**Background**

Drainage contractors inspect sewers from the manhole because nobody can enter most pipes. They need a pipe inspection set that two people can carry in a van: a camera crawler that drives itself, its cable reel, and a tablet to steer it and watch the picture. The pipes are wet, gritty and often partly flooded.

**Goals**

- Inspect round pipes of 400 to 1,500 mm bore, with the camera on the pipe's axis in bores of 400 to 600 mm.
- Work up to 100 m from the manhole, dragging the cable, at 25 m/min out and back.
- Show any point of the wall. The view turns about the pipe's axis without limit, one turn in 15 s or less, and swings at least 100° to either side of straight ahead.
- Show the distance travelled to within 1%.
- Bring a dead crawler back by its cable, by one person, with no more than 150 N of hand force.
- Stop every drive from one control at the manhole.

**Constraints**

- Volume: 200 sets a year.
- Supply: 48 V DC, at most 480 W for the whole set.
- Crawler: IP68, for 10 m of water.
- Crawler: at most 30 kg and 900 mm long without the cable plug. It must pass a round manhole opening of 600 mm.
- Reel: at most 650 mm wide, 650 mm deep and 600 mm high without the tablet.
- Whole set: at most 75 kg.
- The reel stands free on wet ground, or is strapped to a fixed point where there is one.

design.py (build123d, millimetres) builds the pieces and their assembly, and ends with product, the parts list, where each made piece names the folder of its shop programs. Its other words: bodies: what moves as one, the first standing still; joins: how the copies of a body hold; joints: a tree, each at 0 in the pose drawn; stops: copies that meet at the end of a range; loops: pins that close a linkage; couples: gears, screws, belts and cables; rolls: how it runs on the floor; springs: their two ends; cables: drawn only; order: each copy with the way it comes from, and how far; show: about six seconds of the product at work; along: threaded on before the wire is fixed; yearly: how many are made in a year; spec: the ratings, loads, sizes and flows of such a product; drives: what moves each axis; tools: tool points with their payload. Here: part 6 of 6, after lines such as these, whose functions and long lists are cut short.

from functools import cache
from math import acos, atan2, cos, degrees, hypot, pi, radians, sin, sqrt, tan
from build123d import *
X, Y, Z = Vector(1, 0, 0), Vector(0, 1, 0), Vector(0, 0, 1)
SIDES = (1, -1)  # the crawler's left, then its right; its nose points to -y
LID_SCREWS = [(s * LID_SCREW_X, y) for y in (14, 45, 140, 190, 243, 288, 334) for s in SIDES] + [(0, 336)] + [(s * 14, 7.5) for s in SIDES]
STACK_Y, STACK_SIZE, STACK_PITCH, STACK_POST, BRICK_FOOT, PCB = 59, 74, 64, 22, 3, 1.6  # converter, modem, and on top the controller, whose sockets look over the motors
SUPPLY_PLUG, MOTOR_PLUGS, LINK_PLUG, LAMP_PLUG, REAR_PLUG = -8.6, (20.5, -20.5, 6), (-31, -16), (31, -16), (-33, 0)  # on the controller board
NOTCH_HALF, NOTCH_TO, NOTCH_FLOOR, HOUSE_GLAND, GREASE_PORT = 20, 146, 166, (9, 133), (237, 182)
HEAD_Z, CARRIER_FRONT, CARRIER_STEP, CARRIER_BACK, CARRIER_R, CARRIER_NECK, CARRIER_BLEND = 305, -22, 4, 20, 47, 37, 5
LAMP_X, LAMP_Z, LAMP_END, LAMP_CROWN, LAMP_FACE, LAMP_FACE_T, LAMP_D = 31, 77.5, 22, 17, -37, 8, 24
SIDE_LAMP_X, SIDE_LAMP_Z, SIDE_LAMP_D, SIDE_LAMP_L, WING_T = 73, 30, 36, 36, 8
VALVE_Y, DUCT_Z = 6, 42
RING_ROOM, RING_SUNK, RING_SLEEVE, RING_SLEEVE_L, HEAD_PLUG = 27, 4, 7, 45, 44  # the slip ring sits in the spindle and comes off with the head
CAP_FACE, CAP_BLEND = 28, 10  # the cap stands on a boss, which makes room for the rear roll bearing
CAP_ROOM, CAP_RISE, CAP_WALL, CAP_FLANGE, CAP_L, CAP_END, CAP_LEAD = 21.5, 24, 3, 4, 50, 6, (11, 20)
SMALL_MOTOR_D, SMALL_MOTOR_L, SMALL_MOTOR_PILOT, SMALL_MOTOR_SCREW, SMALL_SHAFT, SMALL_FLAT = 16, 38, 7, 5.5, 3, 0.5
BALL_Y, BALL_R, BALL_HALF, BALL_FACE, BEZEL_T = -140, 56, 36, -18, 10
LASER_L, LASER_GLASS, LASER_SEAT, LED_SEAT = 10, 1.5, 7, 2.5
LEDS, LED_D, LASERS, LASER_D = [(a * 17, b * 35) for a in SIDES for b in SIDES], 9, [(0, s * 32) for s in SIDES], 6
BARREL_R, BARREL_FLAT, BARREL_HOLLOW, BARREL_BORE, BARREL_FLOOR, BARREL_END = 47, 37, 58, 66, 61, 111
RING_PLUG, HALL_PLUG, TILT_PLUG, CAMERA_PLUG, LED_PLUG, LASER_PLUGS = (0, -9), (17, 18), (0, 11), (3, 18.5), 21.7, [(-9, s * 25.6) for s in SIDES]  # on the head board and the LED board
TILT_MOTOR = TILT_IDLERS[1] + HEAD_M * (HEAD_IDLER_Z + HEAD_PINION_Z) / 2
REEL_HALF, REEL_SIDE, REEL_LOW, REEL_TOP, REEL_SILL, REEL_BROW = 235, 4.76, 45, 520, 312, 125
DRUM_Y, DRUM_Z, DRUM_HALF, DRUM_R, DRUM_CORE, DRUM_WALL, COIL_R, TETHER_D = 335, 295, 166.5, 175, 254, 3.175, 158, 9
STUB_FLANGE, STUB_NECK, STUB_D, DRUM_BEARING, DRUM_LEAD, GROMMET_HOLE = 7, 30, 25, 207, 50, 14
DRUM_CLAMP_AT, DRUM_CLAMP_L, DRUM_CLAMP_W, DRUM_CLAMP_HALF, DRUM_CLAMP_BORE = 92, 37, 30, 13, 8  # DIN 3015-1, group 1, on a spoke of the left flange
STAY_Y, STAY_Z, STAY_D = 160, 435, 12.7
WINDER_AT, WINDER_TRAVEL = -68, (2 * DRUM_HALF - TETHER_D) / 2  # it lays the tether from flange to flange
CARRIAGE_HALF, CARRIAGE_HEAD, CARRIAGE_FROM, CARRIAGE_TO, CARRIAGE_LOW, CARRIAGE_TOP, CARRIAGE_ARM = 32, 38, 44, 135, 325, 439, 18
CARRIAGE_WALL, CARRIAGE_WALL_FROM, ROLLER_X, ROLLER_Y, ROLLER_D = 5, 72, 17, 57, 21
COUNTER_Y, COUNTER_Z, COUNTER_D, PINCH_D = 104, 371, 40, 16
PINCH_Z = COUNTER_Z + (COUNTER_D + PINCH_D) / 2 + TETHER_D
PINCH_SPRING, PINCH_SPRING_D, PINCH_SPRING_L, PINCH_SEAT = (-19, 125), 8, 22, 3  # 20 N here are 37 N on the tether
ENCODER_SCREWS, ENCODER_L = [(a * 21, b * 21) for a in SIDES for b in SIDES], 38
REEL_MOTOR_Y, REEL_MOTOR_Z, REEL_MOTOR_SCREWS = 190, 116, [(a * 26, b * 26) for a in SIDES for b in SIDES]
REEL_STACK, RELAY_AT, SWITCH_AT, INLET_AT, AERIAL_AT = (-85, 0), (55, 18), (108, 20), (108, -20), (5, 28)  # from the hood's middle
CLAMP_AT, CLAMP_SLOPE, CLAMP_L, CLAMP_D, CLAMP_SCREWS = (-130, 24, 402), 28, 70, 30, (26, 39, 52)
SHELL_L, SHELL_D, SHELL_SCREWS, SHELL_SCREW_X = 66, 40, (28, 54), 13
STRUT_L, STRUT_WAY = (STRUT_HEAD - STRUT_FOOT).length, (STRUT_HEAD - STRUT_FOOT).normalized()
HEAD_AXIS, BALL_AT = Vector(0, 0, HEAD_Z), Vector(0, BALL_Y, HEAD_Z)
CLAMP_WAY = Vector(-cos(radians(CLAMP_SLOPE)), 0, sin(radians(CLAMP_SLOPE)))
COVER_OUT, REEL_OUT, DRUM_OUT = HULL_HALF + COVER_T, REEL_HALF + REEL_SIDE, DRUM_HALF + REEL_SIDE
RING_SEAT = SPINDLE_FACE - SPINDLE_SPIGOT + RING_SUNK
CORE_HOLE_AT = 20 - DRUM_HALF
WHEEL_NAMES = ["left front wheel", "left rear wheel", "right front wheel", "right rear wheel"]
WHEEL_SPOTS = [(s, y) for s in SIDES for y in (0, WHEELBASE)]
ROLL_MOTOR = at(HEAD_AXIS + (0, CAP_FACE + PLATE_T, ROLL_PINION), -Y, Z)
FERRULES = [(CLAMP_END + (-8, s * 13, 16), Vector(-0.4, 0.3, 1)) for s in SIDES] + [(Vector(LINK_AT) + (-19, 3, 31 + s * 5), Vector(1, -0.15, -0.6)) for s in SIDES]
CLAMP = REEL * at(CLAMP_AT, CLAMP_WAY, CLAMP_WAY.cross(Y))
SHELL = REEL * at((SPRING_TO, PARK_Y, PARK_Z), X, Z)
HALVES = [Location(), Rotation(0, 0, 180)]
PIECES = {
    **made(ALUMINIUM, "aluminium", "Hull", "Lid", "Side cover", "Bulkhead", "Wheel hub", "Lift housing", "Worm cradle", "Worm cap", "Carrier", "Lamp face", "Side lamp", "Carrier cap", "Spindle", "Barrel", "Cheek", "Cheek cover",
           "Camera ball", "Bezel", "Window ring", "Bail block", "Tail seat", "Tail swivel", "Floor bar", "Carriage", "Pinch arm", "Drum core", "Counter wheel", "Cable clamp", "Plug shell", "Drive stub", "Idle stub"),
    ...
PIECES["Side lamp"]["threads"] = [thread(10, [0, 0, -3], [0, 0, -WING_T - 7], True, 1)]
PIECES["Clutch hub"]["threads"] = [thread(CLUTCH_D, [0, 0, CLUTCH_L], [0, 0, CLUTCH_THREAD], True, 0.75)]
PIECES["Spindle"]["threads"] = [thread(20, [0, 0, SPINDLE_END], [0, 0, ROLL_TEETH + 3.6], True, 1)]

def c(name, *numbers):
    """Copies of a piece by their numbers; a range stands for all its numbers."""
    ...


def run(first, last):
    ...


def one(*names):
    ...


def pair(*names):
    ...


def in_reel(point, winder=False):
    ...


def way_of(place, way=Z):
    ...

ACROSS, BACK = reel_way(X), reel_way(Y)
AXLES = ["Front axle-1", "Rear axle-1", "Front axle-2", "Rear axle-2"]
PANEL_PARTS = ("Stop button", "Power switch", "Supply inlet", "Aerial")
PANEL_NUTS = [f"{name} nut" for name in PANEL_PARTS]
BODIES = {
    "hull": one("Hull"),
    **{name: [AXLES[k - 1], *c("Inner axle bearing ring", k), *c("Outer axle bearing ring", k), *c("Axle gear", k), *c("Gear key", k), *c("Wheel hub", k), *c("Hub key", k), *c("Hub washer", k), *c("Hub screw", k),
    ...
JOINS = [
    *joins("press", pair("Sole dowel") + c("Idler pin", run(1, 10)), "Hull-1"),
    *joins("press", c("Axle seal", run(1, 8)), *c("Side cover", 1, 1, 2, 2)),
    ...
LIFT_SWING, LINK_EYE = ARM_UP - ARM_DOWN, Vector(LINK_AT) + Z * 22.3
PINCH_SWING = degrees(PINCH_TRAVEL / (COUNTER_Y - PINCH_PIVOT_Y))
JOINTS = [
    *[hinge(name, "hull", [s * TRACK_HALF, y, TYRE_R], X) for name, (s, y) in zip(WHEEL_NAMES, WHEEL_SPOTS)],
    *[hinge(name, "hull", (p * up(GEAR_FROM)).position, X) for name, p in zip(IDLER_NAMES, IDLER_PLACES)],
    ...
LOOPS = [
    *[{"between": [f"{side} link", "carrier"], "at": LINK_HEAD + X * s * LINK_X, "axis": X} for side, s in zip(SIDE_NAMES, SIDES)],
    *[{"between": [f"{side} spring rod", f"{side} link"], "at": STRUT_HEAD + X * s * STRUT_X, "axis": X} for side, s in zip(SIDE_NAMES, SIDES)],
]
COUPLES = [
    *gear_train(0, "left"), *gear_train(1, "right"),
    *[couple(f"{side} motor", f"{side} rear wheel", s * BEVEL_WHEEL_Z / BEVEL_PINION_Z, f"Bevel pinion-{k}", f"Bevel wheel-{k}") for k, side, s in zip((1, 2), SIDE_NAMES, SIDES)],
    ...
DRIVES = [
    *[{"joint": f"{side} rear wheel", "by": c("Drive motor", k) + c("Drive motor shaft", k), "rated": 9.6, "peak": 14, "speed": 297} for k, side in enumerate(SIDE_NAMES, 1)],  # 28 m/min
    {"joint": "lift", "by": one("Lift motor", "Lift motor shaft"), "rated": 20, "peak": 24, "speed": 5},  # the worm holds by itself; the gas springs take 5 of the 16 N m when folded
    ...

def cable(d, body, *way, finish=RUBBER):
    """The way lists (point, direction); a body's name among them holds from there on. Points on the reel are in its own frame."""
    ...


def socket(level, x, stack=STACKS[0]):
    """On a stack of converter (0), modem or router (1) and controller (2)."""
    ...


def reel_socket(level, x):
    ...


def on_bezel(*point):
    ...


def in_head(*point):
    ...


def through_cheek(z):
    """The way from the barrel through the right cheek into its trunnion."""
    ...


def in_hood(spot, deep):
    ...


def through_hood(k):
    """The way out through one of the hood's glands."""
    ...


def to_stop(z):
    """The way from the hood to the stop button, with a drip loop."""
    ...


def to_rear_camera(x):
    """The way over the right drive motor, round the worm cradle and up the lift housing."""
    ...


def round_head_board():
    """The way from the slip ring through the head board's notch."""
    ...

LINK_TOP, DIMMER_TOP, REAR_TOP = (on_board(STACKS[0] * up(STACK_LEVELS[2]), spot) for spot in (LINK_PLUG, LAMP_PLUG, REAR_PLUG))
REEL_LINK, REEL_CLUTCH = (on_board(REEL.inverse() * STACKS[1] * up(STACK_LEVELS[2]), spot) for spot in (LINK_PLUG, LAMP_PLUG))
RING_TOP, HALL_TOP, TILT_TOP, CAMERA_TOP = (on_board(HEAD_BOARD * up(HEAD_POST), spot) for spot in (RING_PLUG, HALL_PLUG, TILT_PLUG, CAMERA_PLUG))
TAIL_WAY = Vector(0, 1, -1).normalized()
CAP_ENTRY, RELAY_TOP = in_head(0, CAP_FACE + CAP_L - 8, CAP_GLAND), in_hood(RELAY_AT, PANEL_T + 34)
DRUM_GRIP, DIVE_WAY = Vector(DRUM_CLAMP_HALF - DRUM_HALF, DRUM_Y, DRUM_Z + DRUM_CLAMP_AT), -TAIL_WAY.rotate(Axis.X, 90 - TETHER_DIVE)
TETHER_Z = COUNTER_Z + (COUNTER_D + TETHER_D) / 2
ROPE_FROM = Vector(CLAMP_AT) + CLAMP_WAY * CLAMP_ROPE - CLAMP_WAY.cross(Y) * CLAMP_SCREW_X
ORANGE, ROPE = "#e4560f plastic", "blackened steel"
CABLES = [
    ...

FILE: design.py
    cable(2, "hull", (REAR_TOP, Z), (REAR_TOP + (0, 8, 7), Y), ((-31, 112, 120), Y), *to_rear_camera(-1)),
    # up the lift, and in the carrier
    cable(3, "hull", (socket(1, 9), Y), ((11, 101, 103), Z), ((17, 116, 116), (0.1, 1, 0.4)), ((18, 129, 135), (-0.1, 0.2, 1)), ((*HOUSE_GLAND, NOTCH_FLOOR - 8), Z)),
    cable(6.5, "hull", ((*HOUSE_GLAND, NOTCH_FLOOR - 8), Z), ((*HOUSE_GLAND, NOTCH_FLOOR + 34), Z), "arms", ((22, 164, 280), Z), "carrier", (CAP_ENTRY + Y * 32, -Y), (CAP_ENTRY, -Y)),
    cable(1.5, "carrier", (CAP_ENTRY, (1, -0.6, 0)), (in_head(14, 66, 32), -Z), (ROLL_MOTOR.position + (SMALL_MOTOR_D / 2 - 1, SMALL_MOTOR_L - 2, 0), -X)),
    cable(2, "carrier", (CAP_ENTRY, (-1, -0.6, 0)), (in_head(-13, 67, 25), -Z), (in_head(-4, 68, 9), (0.5, 0, -1)), (in_head(0, HEAD_PLUG + 16, 0), -Y)),
    cable(2, "carrier", (in_head(0, HEAD_PLUG, 0), -Y), (in_head(0, RING_SEAT + 29, 0), -Y)),
    *[cable(1.5, "carrier", (CAP_ENTRY, -Y), (in_head(s, 50, DUCT_Z), -Y), (in_head(s, VALVE_Y + 7, DUCT_Z), -Y), (in_head(s, VALVE_Y, DUCT_Z + 8), Z), (in_head(s, VALVE_Y, LAMP_Z - 5), Z),
            (in_head(s * LAMP_X, LAMP_FACE + 18.5, LAMP_Z), -Y)) for s in SIDES],
    *[cable(3, "carrier", (CAP_ENTRY, (s, -1, 0)), (in_head(s * 13, 52, 27), (0, -1, -0.7)), (in_head(s * (CAP_ROOM - 0.5), CAP_FACE + CAP_LEAD[0], CAP_LEAD[1]), X * s), (in_head(s * 45, CAP_FACE + CAP_LEAD[0] - 1, CAP_LEAD[1] + 2), (s, -0.2, 0.1)),
            (in_head(s * SIDE_LAMP_X, CARRIER_STEP + WING_T + 7, SIDE_LAMP_Z), -Y), (in_head(s * SIDE_LAMP_X, CARRIER_STEP - SIDE_LAMP_L + 18.5, SIDE_LAMP_Z), -Y)) for s in SIDES],
    # head: slip ring to board, tilt motor and camera; two cores each to the LED board and to both lasers
    cable(2, "fork", *round_head_board(), (RING_TOP + (4, -6, 12), -Z), (RING_TOP, Y)),
    cable(1, "fork", *round_head_board(), (HALL_TOP + (18, -7, 5), -X), (HALL_TOP, Y)),
    cable(1.5, "fork", (TILT_TOP, -Y), (BALL_AT + (BARREL_FLAT - SMALL_MOTOR_L, TILT_MOTOR, 0), X)),
    cable(2, "fork", (CAMERA_TOP, -Y), *through_cheek(0), "camera", (BALL_AT - X * 18, X)),
    *[cable(0.8, "fork", (CAMERA_TOP + Z * (s - 6), -Y), *through_cheek(s), "camera", (BALL_AT + (-LED_PLUG - 3.5, 0, s), X), (BALL_AT + (-LED_PLUG, -5, s), -Y), (BALL_AT + (-LED_PLUG, BALL_FACE + PCB, s), -Y)) for s in SIDES],
    *[cable(0.8, "camera", (on_bezel(*plug, -PCB - 3) + Z * s / 2, Y), (on_bezel(x - 5, y * 0.9, -PCB - 6) + Z * s / 2, X), (on_bezel(x, y, LASER_SEAT - LASER_L) + Z * s, -Y)) for (x, y), plug in zip(LASERS, LASER_PLUGS) for s in SIDES],
    # reel: inlet, switch, stop button, relay, converter, controller, router, motor, encoder, slip ring
    cable(4, "reel", (in_hood(INLET_AT, 18), -Y), (in_hood((INLET_AT[0], 0), 46), Z), (in_hood(SWITCH_AT, 25), Y)),
    cable(2, "reel", (in_hood(SWITCH_AT, 25), -Y), (in_hood((82, -3), 46), (-1, 0, -0.7)), *to_stop(1)),
    cable(2, "reel", (RELAY_TOP + X * 9, -Y), *to_stop(-1)),
    cable(4, "reel", (in_hood(SWITCH_AT, 25), -Y), (in_hood((82, 19), 58), -X), (RELAY_TOP, Y)),
    *[cable(3, "reel", (RELAY_TOP - X * 9, -Y), (in_hood((25, 13), 50), -X), (reel_socket(level, -13), -X)) for level in (0, 1)],
    cable(3, "reel", (reel_socket(0, 13), X), (in_hood((-28, -2), 35), -Y), (reel_socket(2, SUPPLY_PLUG), -X)),
    cable(2, "reel", (REEL_LINK, -Y), (REEL_LINK + (8, -7, 0), X), (REEL_LINK + (52, -7, 0), X), (in_hood((-36, 26), 47), Y), (reel_socket(1, -8), -X)),
    cable(2, "reel", (reel_socket(1, -18), X), (in_hood(AERIAL_AT, 14), Y)),
    cable(2, "reel", (REEL_CLUTCH, -Y), (REEL_CLUTCH + (8, -7, 0), X), (REEL_CLUTCH + (52, -7, 0), X), (in_hood((10, -30), 50), X), *through_hood(2), ((26, 330, 75), -Y), ((10, 215, 105), -Y),
          ((REEL_HALF - 190, REEL_MOTOR_Y - 10, REEL_MOTOR_Z), X)),
    cable(4, "reel", (reel_socket(2, MOTOR_PLUGS[0]), X), (in_hood((10, -22), 46), X), *through_hood(2), ((30, 330, 75), -Y), ((16, 220, 105), -Y), ((REEL_HALF - 190, REEL_MOTOR_Y, REEL_MOTOR_Z), X)),
    cable(4, "reel", (reel_socket(2, MOTOR_PLUGS[2]), X), (in_hood((-14, -10), 49), X), *through_hood(1), ((110, 330, REEL_LOW + 25), X), ((215, 260, 130), (0, -1, 1.5)), ((215, STAY_Y, 280), Z), ((215, STAY_Y, STAY_Z - 40), Z),
          *[((x, STAY_Y, STAY_Z - STAY_D / 2 - 2), -X) for x in (185, 100)], ((50, STAY_Y, STAY_Z - 30), -X), "winder", *[((WINDER_AT + s * CARRIAGE_HEAD, CARRIAGE_TO + 9, STAY_Z - 8), -X) for s in SIDES],
          ((WINDER_AT - CARRIAGE_HALF - ENCODER_L + 10, COUNTER_Y, COUNTER_Z + 24), -Z)),  # its last stretch is a coiled cord
    cable(4, "reel", (reel_socket(1, 13), X), *through_hood(0), ((-120, 420, 85), -X), ((-195, 400, 150), Z), ((-195, DRUM_Y, DRUM_Z - 39), Z)),
    cable(2, "drum", ((-DRUM_OUT - STUB_FLANGE - 3, DRUM_Y, DRUM_Z + 19), Z), ((-DRUM_OUT - STUB_FLANGE - 3, DRUM_Y, DRUM_Z + DRUM_LEAD - 10), Z), ((-DRUM_HALF, DRUM_Y, DRUM_Z + DRUM_LEAD), X),
          (DRUM_GRIP + (0, DRUM_CLAMP_W / 2, DRUM_LEAD - DRUM_CLAMP_AT), Y), (DRUM_GRIP + (0, 36, (DRUM_LEAD - DRUM_CLAMP_AT) / 2), Z), (DRUM_GRIP + Y * DRUM_CLAMP_W / 2, -Y)),
    # the tether's jacket begins in the drum's clamp; five dead turns on the core keep most of the pull off it
    cable(TETHER_D, "drum", (DRUM_GRIP - Y * DRUM_CLAMP_W / 2, -Y), (Vector(CORE_HOLE_AT, DRUM_Y, DRUM_Z) - TAIL_WAY * (DRUM_CORE - DRUM_WALL) / 2 + DIVE_WAY * DRUM_WALL, DIVE_WAY), finish=ORANGE),
    # its free end, and the two wire ropes that take its pull to the quick link
    cable(TETHER_D, "reel", ((WINDER_AT, DRUM_Y - 42, DRUM_Z + COIL_R - 3), (0, -1, -0.27)), "winder", ((WINDER_AT, CARRIAGE_TO, TETHER_Z + 3), (0, -1, -0.2)), ((WINDER_AT, COUNTER_Y, TETHER_Z), -Y), ((WINDER_AT, ROLLER_Y, TETHER_Z - 4), (0, -1, -0.15)),
          "reel", (CLAMP_AT, CLAMP_WAY), finish=ORANGE),
    *[cable(2, "reel", (ROPE_FROM, Y * s), (ROPE_FROM + Y * s * 12, Y * s), FERRULES[k], ((-200, 70 + s * 4, 480), (1, 1, 0.2)), ((-110, 108 + s * 4, 481), X), ((-10, 100 + s * 4, 484), (1, -0.2, 0)),
            ((44, 60 + s * 4, 474), (1, -1, -0.5)), FERRULES[k + 2], "quick link", (LINK_EYE, (1, -1, -0.3)), finish=ROPE) for k, s in enumerate(SIDES)],
]


# ---------------------------------------------------------------- order of assembly
def put(copies, way=Z, travel=60):
    return {"put": copies, "from": way, "travel": travel}


def first(*copies):
    return {"put": list(copies)}


def laid(copies, how="opened"):
    return {"put": copies, "in_place": how}


def group(name, steps, way=Z, travel=100, path=None):
    """Built aside, then put in."""
    return [{"group": name, "steps": steps}, {"put": [f"@{name}"], "path": path} if path else put([f"@{name}"], way, travel)]


def rings(name, k=1):
    return c(name, k) + c(f"{name} ring", k)


def flank_steps(k, s):
    out, wheels, idlers = X * s, (2 * k - 1, 2 * k), run(5 * k - 4, 5 * k)
    return [
        put(c("Idler pin", idlers), out),
        *[step for i in idlers for step in group(f"idler {i}", [first(f"Idler gear-{i}"), put(c("Idler bush", i), out)], out, 40)],
        *[step for w in wheels for step in group(f"axle {w}", [first(AXLES[w - 1]), put(c("Gear key", w)), put(c("Axle gear", w), -out), put(rings("Inner axle bearing", w), -out), put(rings("Outer axle bearing", w), out, 70)], out)],
        {"put": c("Bevel wheel", k), "path": [-out * 17, Z * 90]}, put(c("Bevel clip", k), Z, 70),
        put(c("Cover seal", k), out, 80),
        put(c("Side cover", k), out, 80),
        put(c("Cover screw", run(14 * k - 13, 14 * k)), out),
        put(c("Axle seal", *wheels), out), put(c("Axle seal", *(w + 4 for w in wheels)), out),
    ]


def stack_steps(k, middle, way):
    layers = (c("Converter", k), c("Board post", run(8 * k - 7, 8 * k - 4)), one(middle), c("Board post", run(8 * k - 3, 8 * k)), c("Controller board", k), c("Module screw", run(4 * k - 3, 4 * k)))
    return [put(layer, way, 90) for layer in layers]


def pinion_steps(k):
    bearings = [first(f"Bevel pinion-{k}"), put(rings("Pinion bearing", 2 * k - 1), -Y), put(c("Pinion spacer", k), -Y), put(rings("Pinion bearing", 2 * k), -Y)]
    return [put(c("Pinion shim", k), Y), *group(f"pinion {k}", bearings, Y, 60)]


def clutch_steps(k, way):
    return group(f"clutch {k}", [first(f"Clutch hub-{k}"), *[put(c(name, k), way, 20) for name in ("Head pinion", "Disc spring", "Clutch nut")]], way, 30)


def wheel_steps(k, s):
    out, bolts = X * s, run(4 * k - 3, 4 * k)
    wheel = [first(*(f"{name}-{k}" for name in ("Rim", "Tyre", "Inner tube", "Tyre valve"))), put(c("Rim joiner", bolts), -out), put(c("Rim nut", bolts), out, 8)]
    return [put(c("Hub key", k)), *group(f"hub {k}", [first(f"Wheel hub-{k}"), put(c("Solid tyre", k), out, 70)], out), put(c("Hub washer", k), out), put(c("Hub screw", k), out),
            *group(f"wheel {k}", wheel, out), put(c("Rim bolt", bolts), out)]


def cheek_steps(k, s):
    out = X * s
    drive = [put(pair("Tilt pin"), out), put(c("Head motor", 2) + c("Head motor shaft", 2), -out), put(pair("Tilt motor screw"), out), *clutch_steps(2, out)] if s > 0 else []
    return [put(c("Cheek dowel", 2 * k - 1, 2 * k), out), put(c("Barrel seal", k), out), *group(f"cheek {k}", [first(f"Cheek-{k}"), laid(c("Trunnion seal", k)), *drive], out)]


def panel_steps(name, nuts, fitted, way, travel=80):
    return [*group(f"{name} panel", [first(f"{name.capitalize()} panel-1"), put(c("Panel nut", *nuts), -ACROSS, 20), put(c("Panel nut", *(k + 9 for k in nuts)), ACROSS, 20), *fitted], way, travel),
            put(c("Panel screw", *nuts), ACROSS), put(c("Panel screw", *(k + 9 for k in nuts)), -ACROSS)]


def shell_steps(shell, screw, place, count):
    ways = [way_of(place * half, Y) for half in HALVES]
    return [put(c(shell, k), way, 25) for k, way in enumerate(ways, 1)] + [put(c(screw, run(k * count + 1, (k + 1) * count)), way, 25) for k, way in enumerate(ways)]


def reel_side_steps(k, s):
    out, bolts = ACROSS * s, run(4 * k - 3, 4 * k)
    return [put(rings("Drum bearing", k), -out), put(c("Collar screw", k), -Z, 30), put(c("Drum bearing bolt", bolts), out), put(c("Drum bearing nut", bolts), -out),
            *group(f"castor {k}", [first(f"Castor bolt-{k}"), put(c("Castor washer", k), -out), put(c("Castor sleeve", k), -out), put(c("Castor", k), -out)], out), put(c("Castor nut", k), -out)]


def screw_bearing_steps(k, s):
    out, bolts = ACROSS * s, (2 * k - 1, 2 * k)
    return [put(c("Screw bearing bolt", *bolts), out), put(c("Screw bearing nut", *bolts), -out)]


MOTOR_STEPS = [first("Bulkhead-1"), *pinion_steps(1), *pinion_steps(2), *[put(c("Drive motor", k) + c("Drive motor shaft", k), -Y) for k in (1, 2)], put(c("Drive motor screw", run(1, 4)), -Y, 130)]
SWIVEL_STEPS = [
    first("Tail seat-1"), *group("swivel", [first("Tail swivel-1"), put(one("Tail socket"), Y)], Y),
    *[step for k, s in zip((1, 2), SIDES) for step in group(f"tail shaft {k}", [first(f"Tail shaft-{k}"), laid(c("Swivel seal", k))], X * s, 50)],
    put(one("Tail bush"), X), put(c("Port plug", 1), X), put(c("Port plug", 2), -X),
]
TAIL_STEPS = [put(one("Tail seal"), Y), put(pair("Tow eye"), Y), put(c("Fill valve", 2), Y), *group("tail", SWIVEL_STEPS, Y), put(c("Tail screw", run(1, 4)), Y, 140)]
CRADLE_STEPS = [
    first("Worm cradle-1"), put(one("Worm shim"), -Y, 70), *group("worm", [first("Worm-1"), put(rings("Worm bearing", 1), -Y), put(rings("Worm bearing", 2), Y)], -Y, 70), put(one("Worm cap"), -Y),
    put(one("Lift motor", "Lift motor shaft"), -Y), put(pair("Lift motor screw"), -Y, 80), put(one("Worm screw")),
]
HOUSING_STEPS = [
    first("Lift housing-1"), put(pair("Cradle dowel"), -Z), put(one("Short pivot bar"), X, 90), put(one("Worm wheel"), -Z, 100), *group("lift shaft", [first("Lift shaft-1"), laid(one("Tolerance ring"))], -X, 140),
    *[step for k, s in zip((1, 2), SIDES) for step in (put(rings("Lift bearing", k), X * s), put(c("Lift seal", k), X * s))],
    *group("worm cradle", CRADLE_STEPS, -Z), put(c("Cradle screw", run(1, 4)), -Z), put(one("Gland")), put(one("Rear camera"), Y), put(one("Grease screw"), X),
]
LID_STEPS = [first("Lid-1"), put(one("Housing seal")), *group("lift housing", HOUSING_STEPS), put(c("Housing screw", run(1, 8)), Z, 70)]  # its leads are plugged in before it is lowered
BEZEL_STEPS = [
    first("Bezel-1"), put(one("Window"), Y), put(one("Window seal"), Y), put(one("Window ring"), Y), put(c("Window screw", run(1, 4)) + pair("Laser"), Y), put(c("LED lens", run(1, 4)) + pair("Laser glass"), -Y),
    put(one("LED board"), Y), put(c("LED board screw", run(1, 4)), Y),
]
BALL_STEPS = [
    first("Camera ball-1"), put(c("Ball seal", 1), X), put(c("Ball seal", 2), -X), *group("camera", [first("Camera-1"), put(one("Camera plate"), -Y), put(c("Camera screw", run(1, 4)), -Y)], -Y), put(c("Camera plate screw", run(1, 4)), -Y),
    put(one("Bezel seal"), -Y), *group("bezel", BEZEL_STEPS, -Y), put(c("Bezel screw", run(1, 12)), -Y),
]
HEAD_STEPS = [
    first("Barrel-1"), *cheek_steps(1, 1), *cheek_steps(2, -1), *group("ball", BALL_STEPS, -Y, 120),
    *[step for k, s in zip((1, 2), SIDES) for step in group(f"trunnion {k}", [first(f"Trunnion-{k}"), put(rings("Tilt bearing", k), -X * s)], X * s, 60)],
    put(one("Cable bush"), -X), *group("tilt gear", [first("Tilt gear-1"), put(one("Tilt stop"), X)], X), put(c("Tilt gear screw", run(1, 3)), X), put(c("Trunnion screw", run(1, 3)), -X), put(c("Tilt idler", 1), X), put(c("Tilt idler", 2), X),
    *[step for k, s in zip((1, 2), SIDES) for step in (put(c("Cheek seal", k), X * s), put(c("Cheek cover", k), X * s), put(c("Short cheek screw", run(3 * k - 2, 3 * k)) + c("Long cheek screw", run(4 * k - 3, 4 * k)), X * s))],
    *group("spindle", [first("Spindle-1"), laid(one("Spindle seal")), put(one("Seal sleeve"), Y), put(one("Head slip ring", "Head slip rotor"), -Y), put(pair("Slip ring screw") + c("Head post", run(1, 3)), -Y), put(one("Rotor sleeve"), Y),
                       put(one("Head board"), -Y), put(c("Head board screw", run(1, 3)), -Y)], Y),
    put(c("Spindle screw", run(1, 4)), Y),
]
PLATE_STEPS = [
    first("Motor plate-1"), put(one("Head motor", "Head motor shaft"), Y), put(pair("Roll motor screw"), -Y), *clutch_steps(1, -Y),
]
CARRIER_STEPS = [
    first("Carrier-1"), put(one("Long pivot bar"), X, 130), put(c("Short pivot bar", 2), X, 90), put(rings("Roll bearing", 1), Y, 100), put(one("Outer spacer", "Inner spacer"), Y, 100),
    put(rings("Roll bearing", 2), Y, 100), put(one("Roll seal"), -Y), put(one("Fill valve")),
    put(one("Lamp seal"), -Y), *group("lamp face", [first("Lamp face-1"), put(pair("LED spot"), Y), put(pair("Lamp glass"), -Y)], -Y), put(c("Lamp face screw", run(1, 7)), -Y),
    *[step for k in (1, 2) for step in group(f"side lamp {k}", [first(f"Side lamp-{k}"), put(c("LED spot", k + 2), -Y), put(c("Lamp glass", k + 2), -Y)], -Y)], put(pair("Side lamp nut"), Y, 15),
    *group("head", HEAD_STEPS, -Y), {"put": one("Roll key"), "path": [Z * 4, Y * 90]}, put(one("Roll gear"), Y, 100), put(one("Lock nut"), Y, 100),
    *group("motor plate", PLATE_STEPS, Y, 110), put(pair("Plate screw") + one("Head plug"), Y, 80), put(one("Cap seal"), Y, 80), *group("cap", [first("Carrier cap-1"), put(c("Gland", 2), Y), put(c("Small gland", 1), X), put(c("Small gland", 2), -X)], Y), put(c("Cap screw", run(1, 4)), Y, 80),
]
LIFT_STEPS = [
    *[step for k, s in zip((1, 2), SIDES) for step in (
        *group(f"link {k}", [first(f"Lift link-{k}"), put(c("Pivot bush", k + 2, k + 4), -X * s)], X * s), put(c("Link pivot", k), X * s),
        put(c("Thrust washer", k), X * s), *group(f"arm {k}", [first(f"Lift arm-{k}"), put(c("Pivot bush", k), -X * s)], X * s), put(c("Arm washer", k), X * s), put(c("Arm screw", k), X * s))],
    *group("carrier", CARRIER_STEPS, -Y, 150),
    *[step for k, s in zip((1, 2), SIDES) for step in (
        put(c("Arm pivot", k) + c("Link pivot", k + 2), X * s), put(c("Gas spring", k) + c("Gas spring rod", k), Vector(0, STRUT_WAY.Z, -STRUT_WAY.Y) * -1, 15), put(c("Spring pivot", k, k + 2), X * s), put(c("Pivot nut", k), -X * s, 20))],
]
BAIL_STEPS = [
    *group("bail", [first("Bail rod-1"), put(pair("Bail strap"), -Y)], Y, 330),
    *[put(c("Bail pivot", k), X * s) for k, s in zip((1, 2), SIDES)],
]
BUMPER_STEPS = [first("Bumper-1"), put(one("Left bracket", "Right bracket")), put(c("Bumper screw", run(1, 4)))]
DRUM_CLAMP_STEPS = [  # its nuts are drawn tight once the tether is threaded in, with a key through the flange's windows
    put(c("Drum clamp", 1), ACROSS), put(c("Drum clamp", 2), ACROSS), put(pair("Drum clamp screw"), ACROSS), put(pair("Drum clamp nut"), -ACROSS),
]
DRUM_STEPS = [
    first("Drum core-1"),
    *[step for k, s, stub, more in zip((1, 2), SIDES, one("Drive stub", "Idle stub"), ([], DRUM_CLAMP_STEPS))
      for step in group(f"drum end {k}", [first(f"Drum flange-{k}"), put([stub], ACROSS * s), put(c("Stub screw", run(4 * k - 3, 4 * k)), -ACROSS * s), *more], ACROSS * s)],
    put(one("Grommet"), -ACROSS, 20), put(c("Tie rod", run(1, 4)), ACROSS, 400), put(c("Tie nut", run(1, 4)), ACROSS), put(c("Tie nut", run(5, 8)), -ACROSS), put(one("Drum slip ring", "Drum slip rotor"), -ACROSS, 80), put(one("Rotor screw"), -Z, 30),
]

WINDER_STEPS = [
    first("Carriage-1"), put(c("Pivot bush", 7), -ACROSS, 15), put(one("Pinch arm"), BACK, 70), put(c("Pinch pivot", 1), ACROSS, 80), put(c("Pivot nut", 3), -ACROSS), {"put": one("Pinch roller"), "path": [-Z * 20, BACK * 60]},
    put(c("Pinch pivot", 2), ACROSS, 80), put(one("Pinch spring")), put(one("Pinch screw")),
    put(one("Counter wheel"), BACK), put(one("Counter pin"), ACROSS), put(one("Encoder", "Encoder shaft"), -ACROSS), put(c("Encoder screw", run(1, 4)), -ACROSS, 70), put(one("Counter wheel screw"), BACK),
    *[step for k in (1, 2) for step in group(f"roller {k}", [first(f"Roller-{k}"), put(c("Roller sleeve", k), Z, 90)], -BACK)], put(pair("Roller nut"), -BACK), put(pair("Roller screw"), -Z, 120),
    put(one("Slider")), put(c("Slider screw", run(1, 4))),
    *group("reversing screw", [first(*one("Pawl nut", "Reversing screw")), *[put(rings("Screw bearing", k), ACROSS * s, 90) for k, s in zip((1, 2), SIDES)]], -Z),
    put(pair("Pawl nut screw"), -Z, 80), put(one("Guide rod"), ACROSS, 400),
]
BACK_STEPS = [
    put(c("Stack nut", run(1, 4)) + c("Hood nut", run(1, 8)), -BACK), put(pair("Relay nut") + one(*PANEL_PARTS) + c("Clip", 3, 4), BACK), put(c("Clip screw", 3, 4), BACK), put(one(*PANEL_NUTS) + c("Clip nut", 3, 4), -BACK),
    *stack_steps(2, "Router", -BACK), put(one("Relay", "Hood gasket"), -BACK), put(pair("Relay screw"), -BACK),
    *group("hood", [first("Hood-1"), put(c("Hood gland", run(1, 4)), -BACK), put(c("Gland nut", run(1, 4)), BACK, 80)], -BACK), put(c("Hood screw", run(1, 8)), -BACK, 90),
]
REEL_STEPS = [
    first("Floor panel-1"), put(c("Panel nut", 3, 4, 5), -ACROSS, 20), put(c("Panel nut", 12, 13, 14), ACROSS, 20),
    put(pair("Floor bar")), put(c("Floor bar screw", run(1, 4)), -Z), put(pair("Foot"), -Z), put(pair("Foot screw")), put(one("Handle sleeve", "Handle grip"), -Z), put(c("Handle screw", run(1, 4))),
    *group("left side", [first("Left side-1"), *reel_side_steps(2, -1)], -ACROSS), put(c("Panel screw", 12, 13, 14), -ACROSS),
    *group("drum", DRUM_STEPS, ACROSS, 520), put(one("Torque arm screw"), -ACROSS), *group("winder", WINDER_STEPS, ACROSS, 520), put(one("Stay rod"), ACROSS), put(c("Stay screw", 2), -ACROSS),
    *group("right side", [first("Right side-1"), put(one("Brake nut"), -ACROSS), *reel_side_steps(1, 1), put(one("Brake knob"), ACROSS, 80), put(one("Brake pad"), -ACROSS),
                          put(one("Reel motor", "Reel motor shaft"), -ACROSS), put(c("Reel motor screw", run(1, 4)), ACROSS)], ACROSS, 260),
    put(c("Panel screw", 3, 4, 5) + one("Guide screw", "Stay screw"), ACROSS), put(c("Guide screw", 2), -ACROSS), *screw_bearing_steps(1, 1), *screw_bearing_steps(2, -1), put(pair("Pulley key") + one("Drum key"), Z, 20),
    put(one("Small pulley", "Large pulley"), ACROSS), put(c("Pulley screw", 1, 3), -Z, 45), laid(one("Drum belt"), "wound"),  # an endless belt, walked on over the large pulley
    put(c("Small pulley", 2) + c("Large pulley", 2), ACROSS), put(c("Pulley screw", 2, 4), -Z, 45), laid(one("Winder belt"), "wound"),
    put(one("Belt guard"), ACROSS), put(c("Guard screw", run(1, 4)), ACROSS),
    *[{"put": c("Guard nut", *nuts), "path": [-ACROSS * 15, way * 200]} for nuts, way in (((1, 2, 4), -BACK), ((3,), Z))], laid(one("Tether coil"), "wound"),
    *panel_steps("front", (1, 2), [], -BACK), *panel_steps("back", (6, 7), BACK_STEPS, BACK, 130),
    *panel_steps("top", (8, 9), [put(pair("Clip"), -BACK), put(pair("Clip screw"), -BACK), put(pair("Clip nut"), BACK, 20)], Z),
    *group("tether end", [first("Tether end-1"), *shell_steps("Cable clamp", "Clamp screw", CLAMP, len(CLAMP_SCREWS)), put(one("Spring guard"), ACROSS, 400), put(one("Tether plug"), ACROSS),
                          *shell_steps("Plug shell", "Shell screw", SHELL, len(SHELL_SCREWS))], -BACK, 130),
    laid(c("Ferrule", run(1, 4)), "threaded"), put(one("Quick link"), -BACK), put(one("Crank"), BACK), put(one("Tablet", "Screen")),
]
ORDER = [
    first("Hull-1"), *flank_steps(1, 1), *flank_steps(2, -1), *group("motors", MOTOR_STEPS, path=[-Y * 12, Z * 90]), put(pair("Sole dowel"), Z, 80), put(pair("Bulkhead screw", "Sole screw"), Z, 80),
    *stack_steps(1, "Modem", Z), *TAIL_STEPS, put(one("Lid seal")), *group("lid", LID_STEPS), put(c("Lid screw", run(1, len(LID_SCREWS)))), put(pair("Bail block")), put(c("Bail block screw", run(1, 4))), *LIFT_STEPS, *BAIL_STEPS,
    *group("bumper", BUMPER_STEPS, -Y), put(c("Bracket screw", run(1, 4)), -Y), *[step for k, (s, _) in enumerate(WHEEL_SPOTS, 1) for step in wheel_steps(k, s)],
    *group("reel", REEL_STEPS, -ACROSS, 300),
]

product = {
    "name": "Sewer inspection crawler with cable reel and tablet",
    "yearly": 200,
    "pieces": PIECES,
    "bodies": BODIES,
    "joins": JOINS,
    "joints": JOINTS,
    "stops": [
        *[{"joint": "bail", "at": end, "between": one("Bail strap", "Bail block")} for end in (0, 90)],
        *[{"joint": "tail", "at": end, "between": one("Tail swivel", "Tail seat")} for end in (0, 90)],
        *[{"joint": "pinch arm", "at": s * PINCH_SWING, "between": ["Pinch pivot-2", "Carriage-1"]} for s in SIDES],
        {"joint": "brake", "at": 360, "between": ["Brake pad-1", "Drum flange-1"]},
    ],
    "springs": [{"copy": "Pinch spring-1", "from": ["pinch arm", in_reel((*PINCH_SPRING, PINCH_Z + PINCH_SEAT), True)], "to": ["winder", in_reel((*PINCH_SPRING, PINCH_Z + PINCH_SEAT + PINCH_SPRING_L), True)]}],
    "loops": LOOPS,
    "couples": COUPLES,
    "drives": DRIVES,
    "rolls": {"along": -Y, "wheels": [[name, f"Tyre-{k}"] for k, name in enumerate(WHEEL_NAMES, 1)]},
    "tools": [{"on": "Bezel-1", "at": BALL_AT + Y * (BALL_FACE - BEZEL_T), "payload_kg": 0}],  # it carries nothing but its own head
    # Supply: a 48 V 12.5 A mains adapter, left out, feeds the fused inlet, the power switch and the relay. The stop button carries the relay's coil, so it cuts every drive; the hand brake then holds the drum.
    #   The inlet's 10 A fuse guards the drum's slip ring, router, modem, tether plug and tail socket.
    #   48 V, 9.8 A peak: relay to the reel's converter (2.8 A), and through the router and the drum's slip ring onto the tether (7 A); tail socket to modem to the crawler's converter.
    #   The tether's 1.7 ohms leave 39 V at the crawler's full 215 W, at 5.6 A; the controller trims the wheel motors' peaks to keep the line under 7 A.
    #   24 V, 15 A: each converter to its controller board, through a 23 A plug. 5 V: made on each board, for logic, Hall sensors and the counter's encoder. 12 V, 0.5 A and 3.3 V: made on the head board, for camera and accelerometer.
    #   Each thin branch has a quick fuse on the controller: 1 A for the head (its slip ring bears 2 A), 2 A for spots or clutch, 0.5 A for the rear camera. A diode and 220 uF keep the processor up while one clears.
    # Crawler's controller: bridges 1 and 2 drive the wheel motors (4.5 A peak), bridge 3 the lift motor (0.8 A); each motor's lead also brings its Hall sensors back. Its switch dims the four spots (1.4 A); one socket feeds the rear camera.
    #   It holds reversing to 27 m/min, since the reel winds at 27.5 on its slowest layer.
    # Reel's controller: bridge 1 drives the reel motor (4.5 A peak), its switch the clutch (0.3 A); the counter's encoder comes in on the third socket.
    #   By the bridge's current it holds the pull to 70 N, which the free-standing reel resists. Full pull is released at the tablet, once the reel is strapped back by its anchor eyes, as it is for cranking.
    # Head board: two bridges drive the roll motor, back through the slip ring, and the tilt motor (0.1 A each), and it counts the Hall sensors of both; its switch dims the LED board and the lasers. The modem takes both cameras' video.
    # Lift and tilt find their zero against their stops, at low current, and the roll by the head board's accelerometer. Hull and head each have a pressure sensor, which tells of a leak.
    "cables": CABLES,
    "order": ORDER,
    "show": [
        {"move": {"lift": -LIFT_SWING}, "seconds": 1.2},
        {"move": {"roll": 300, "reel": 300, "drum": 120}, "seconds": 1.5},
        {"move": {"lift": 0}, "seconds": 1.2},
        {"light": True, "seconds": 0.3},
        {"move": {"tilt": -90}, "seconds": 0.8},
        {"move": {"head roll": 360}, "seconds": 1.5},
        {"move": {"tilt": 45}, "seconds": 0.8},
    ],
    "spec": {"grams": 58000, "volts": 48, "watts": 480, "ip": 68},
}
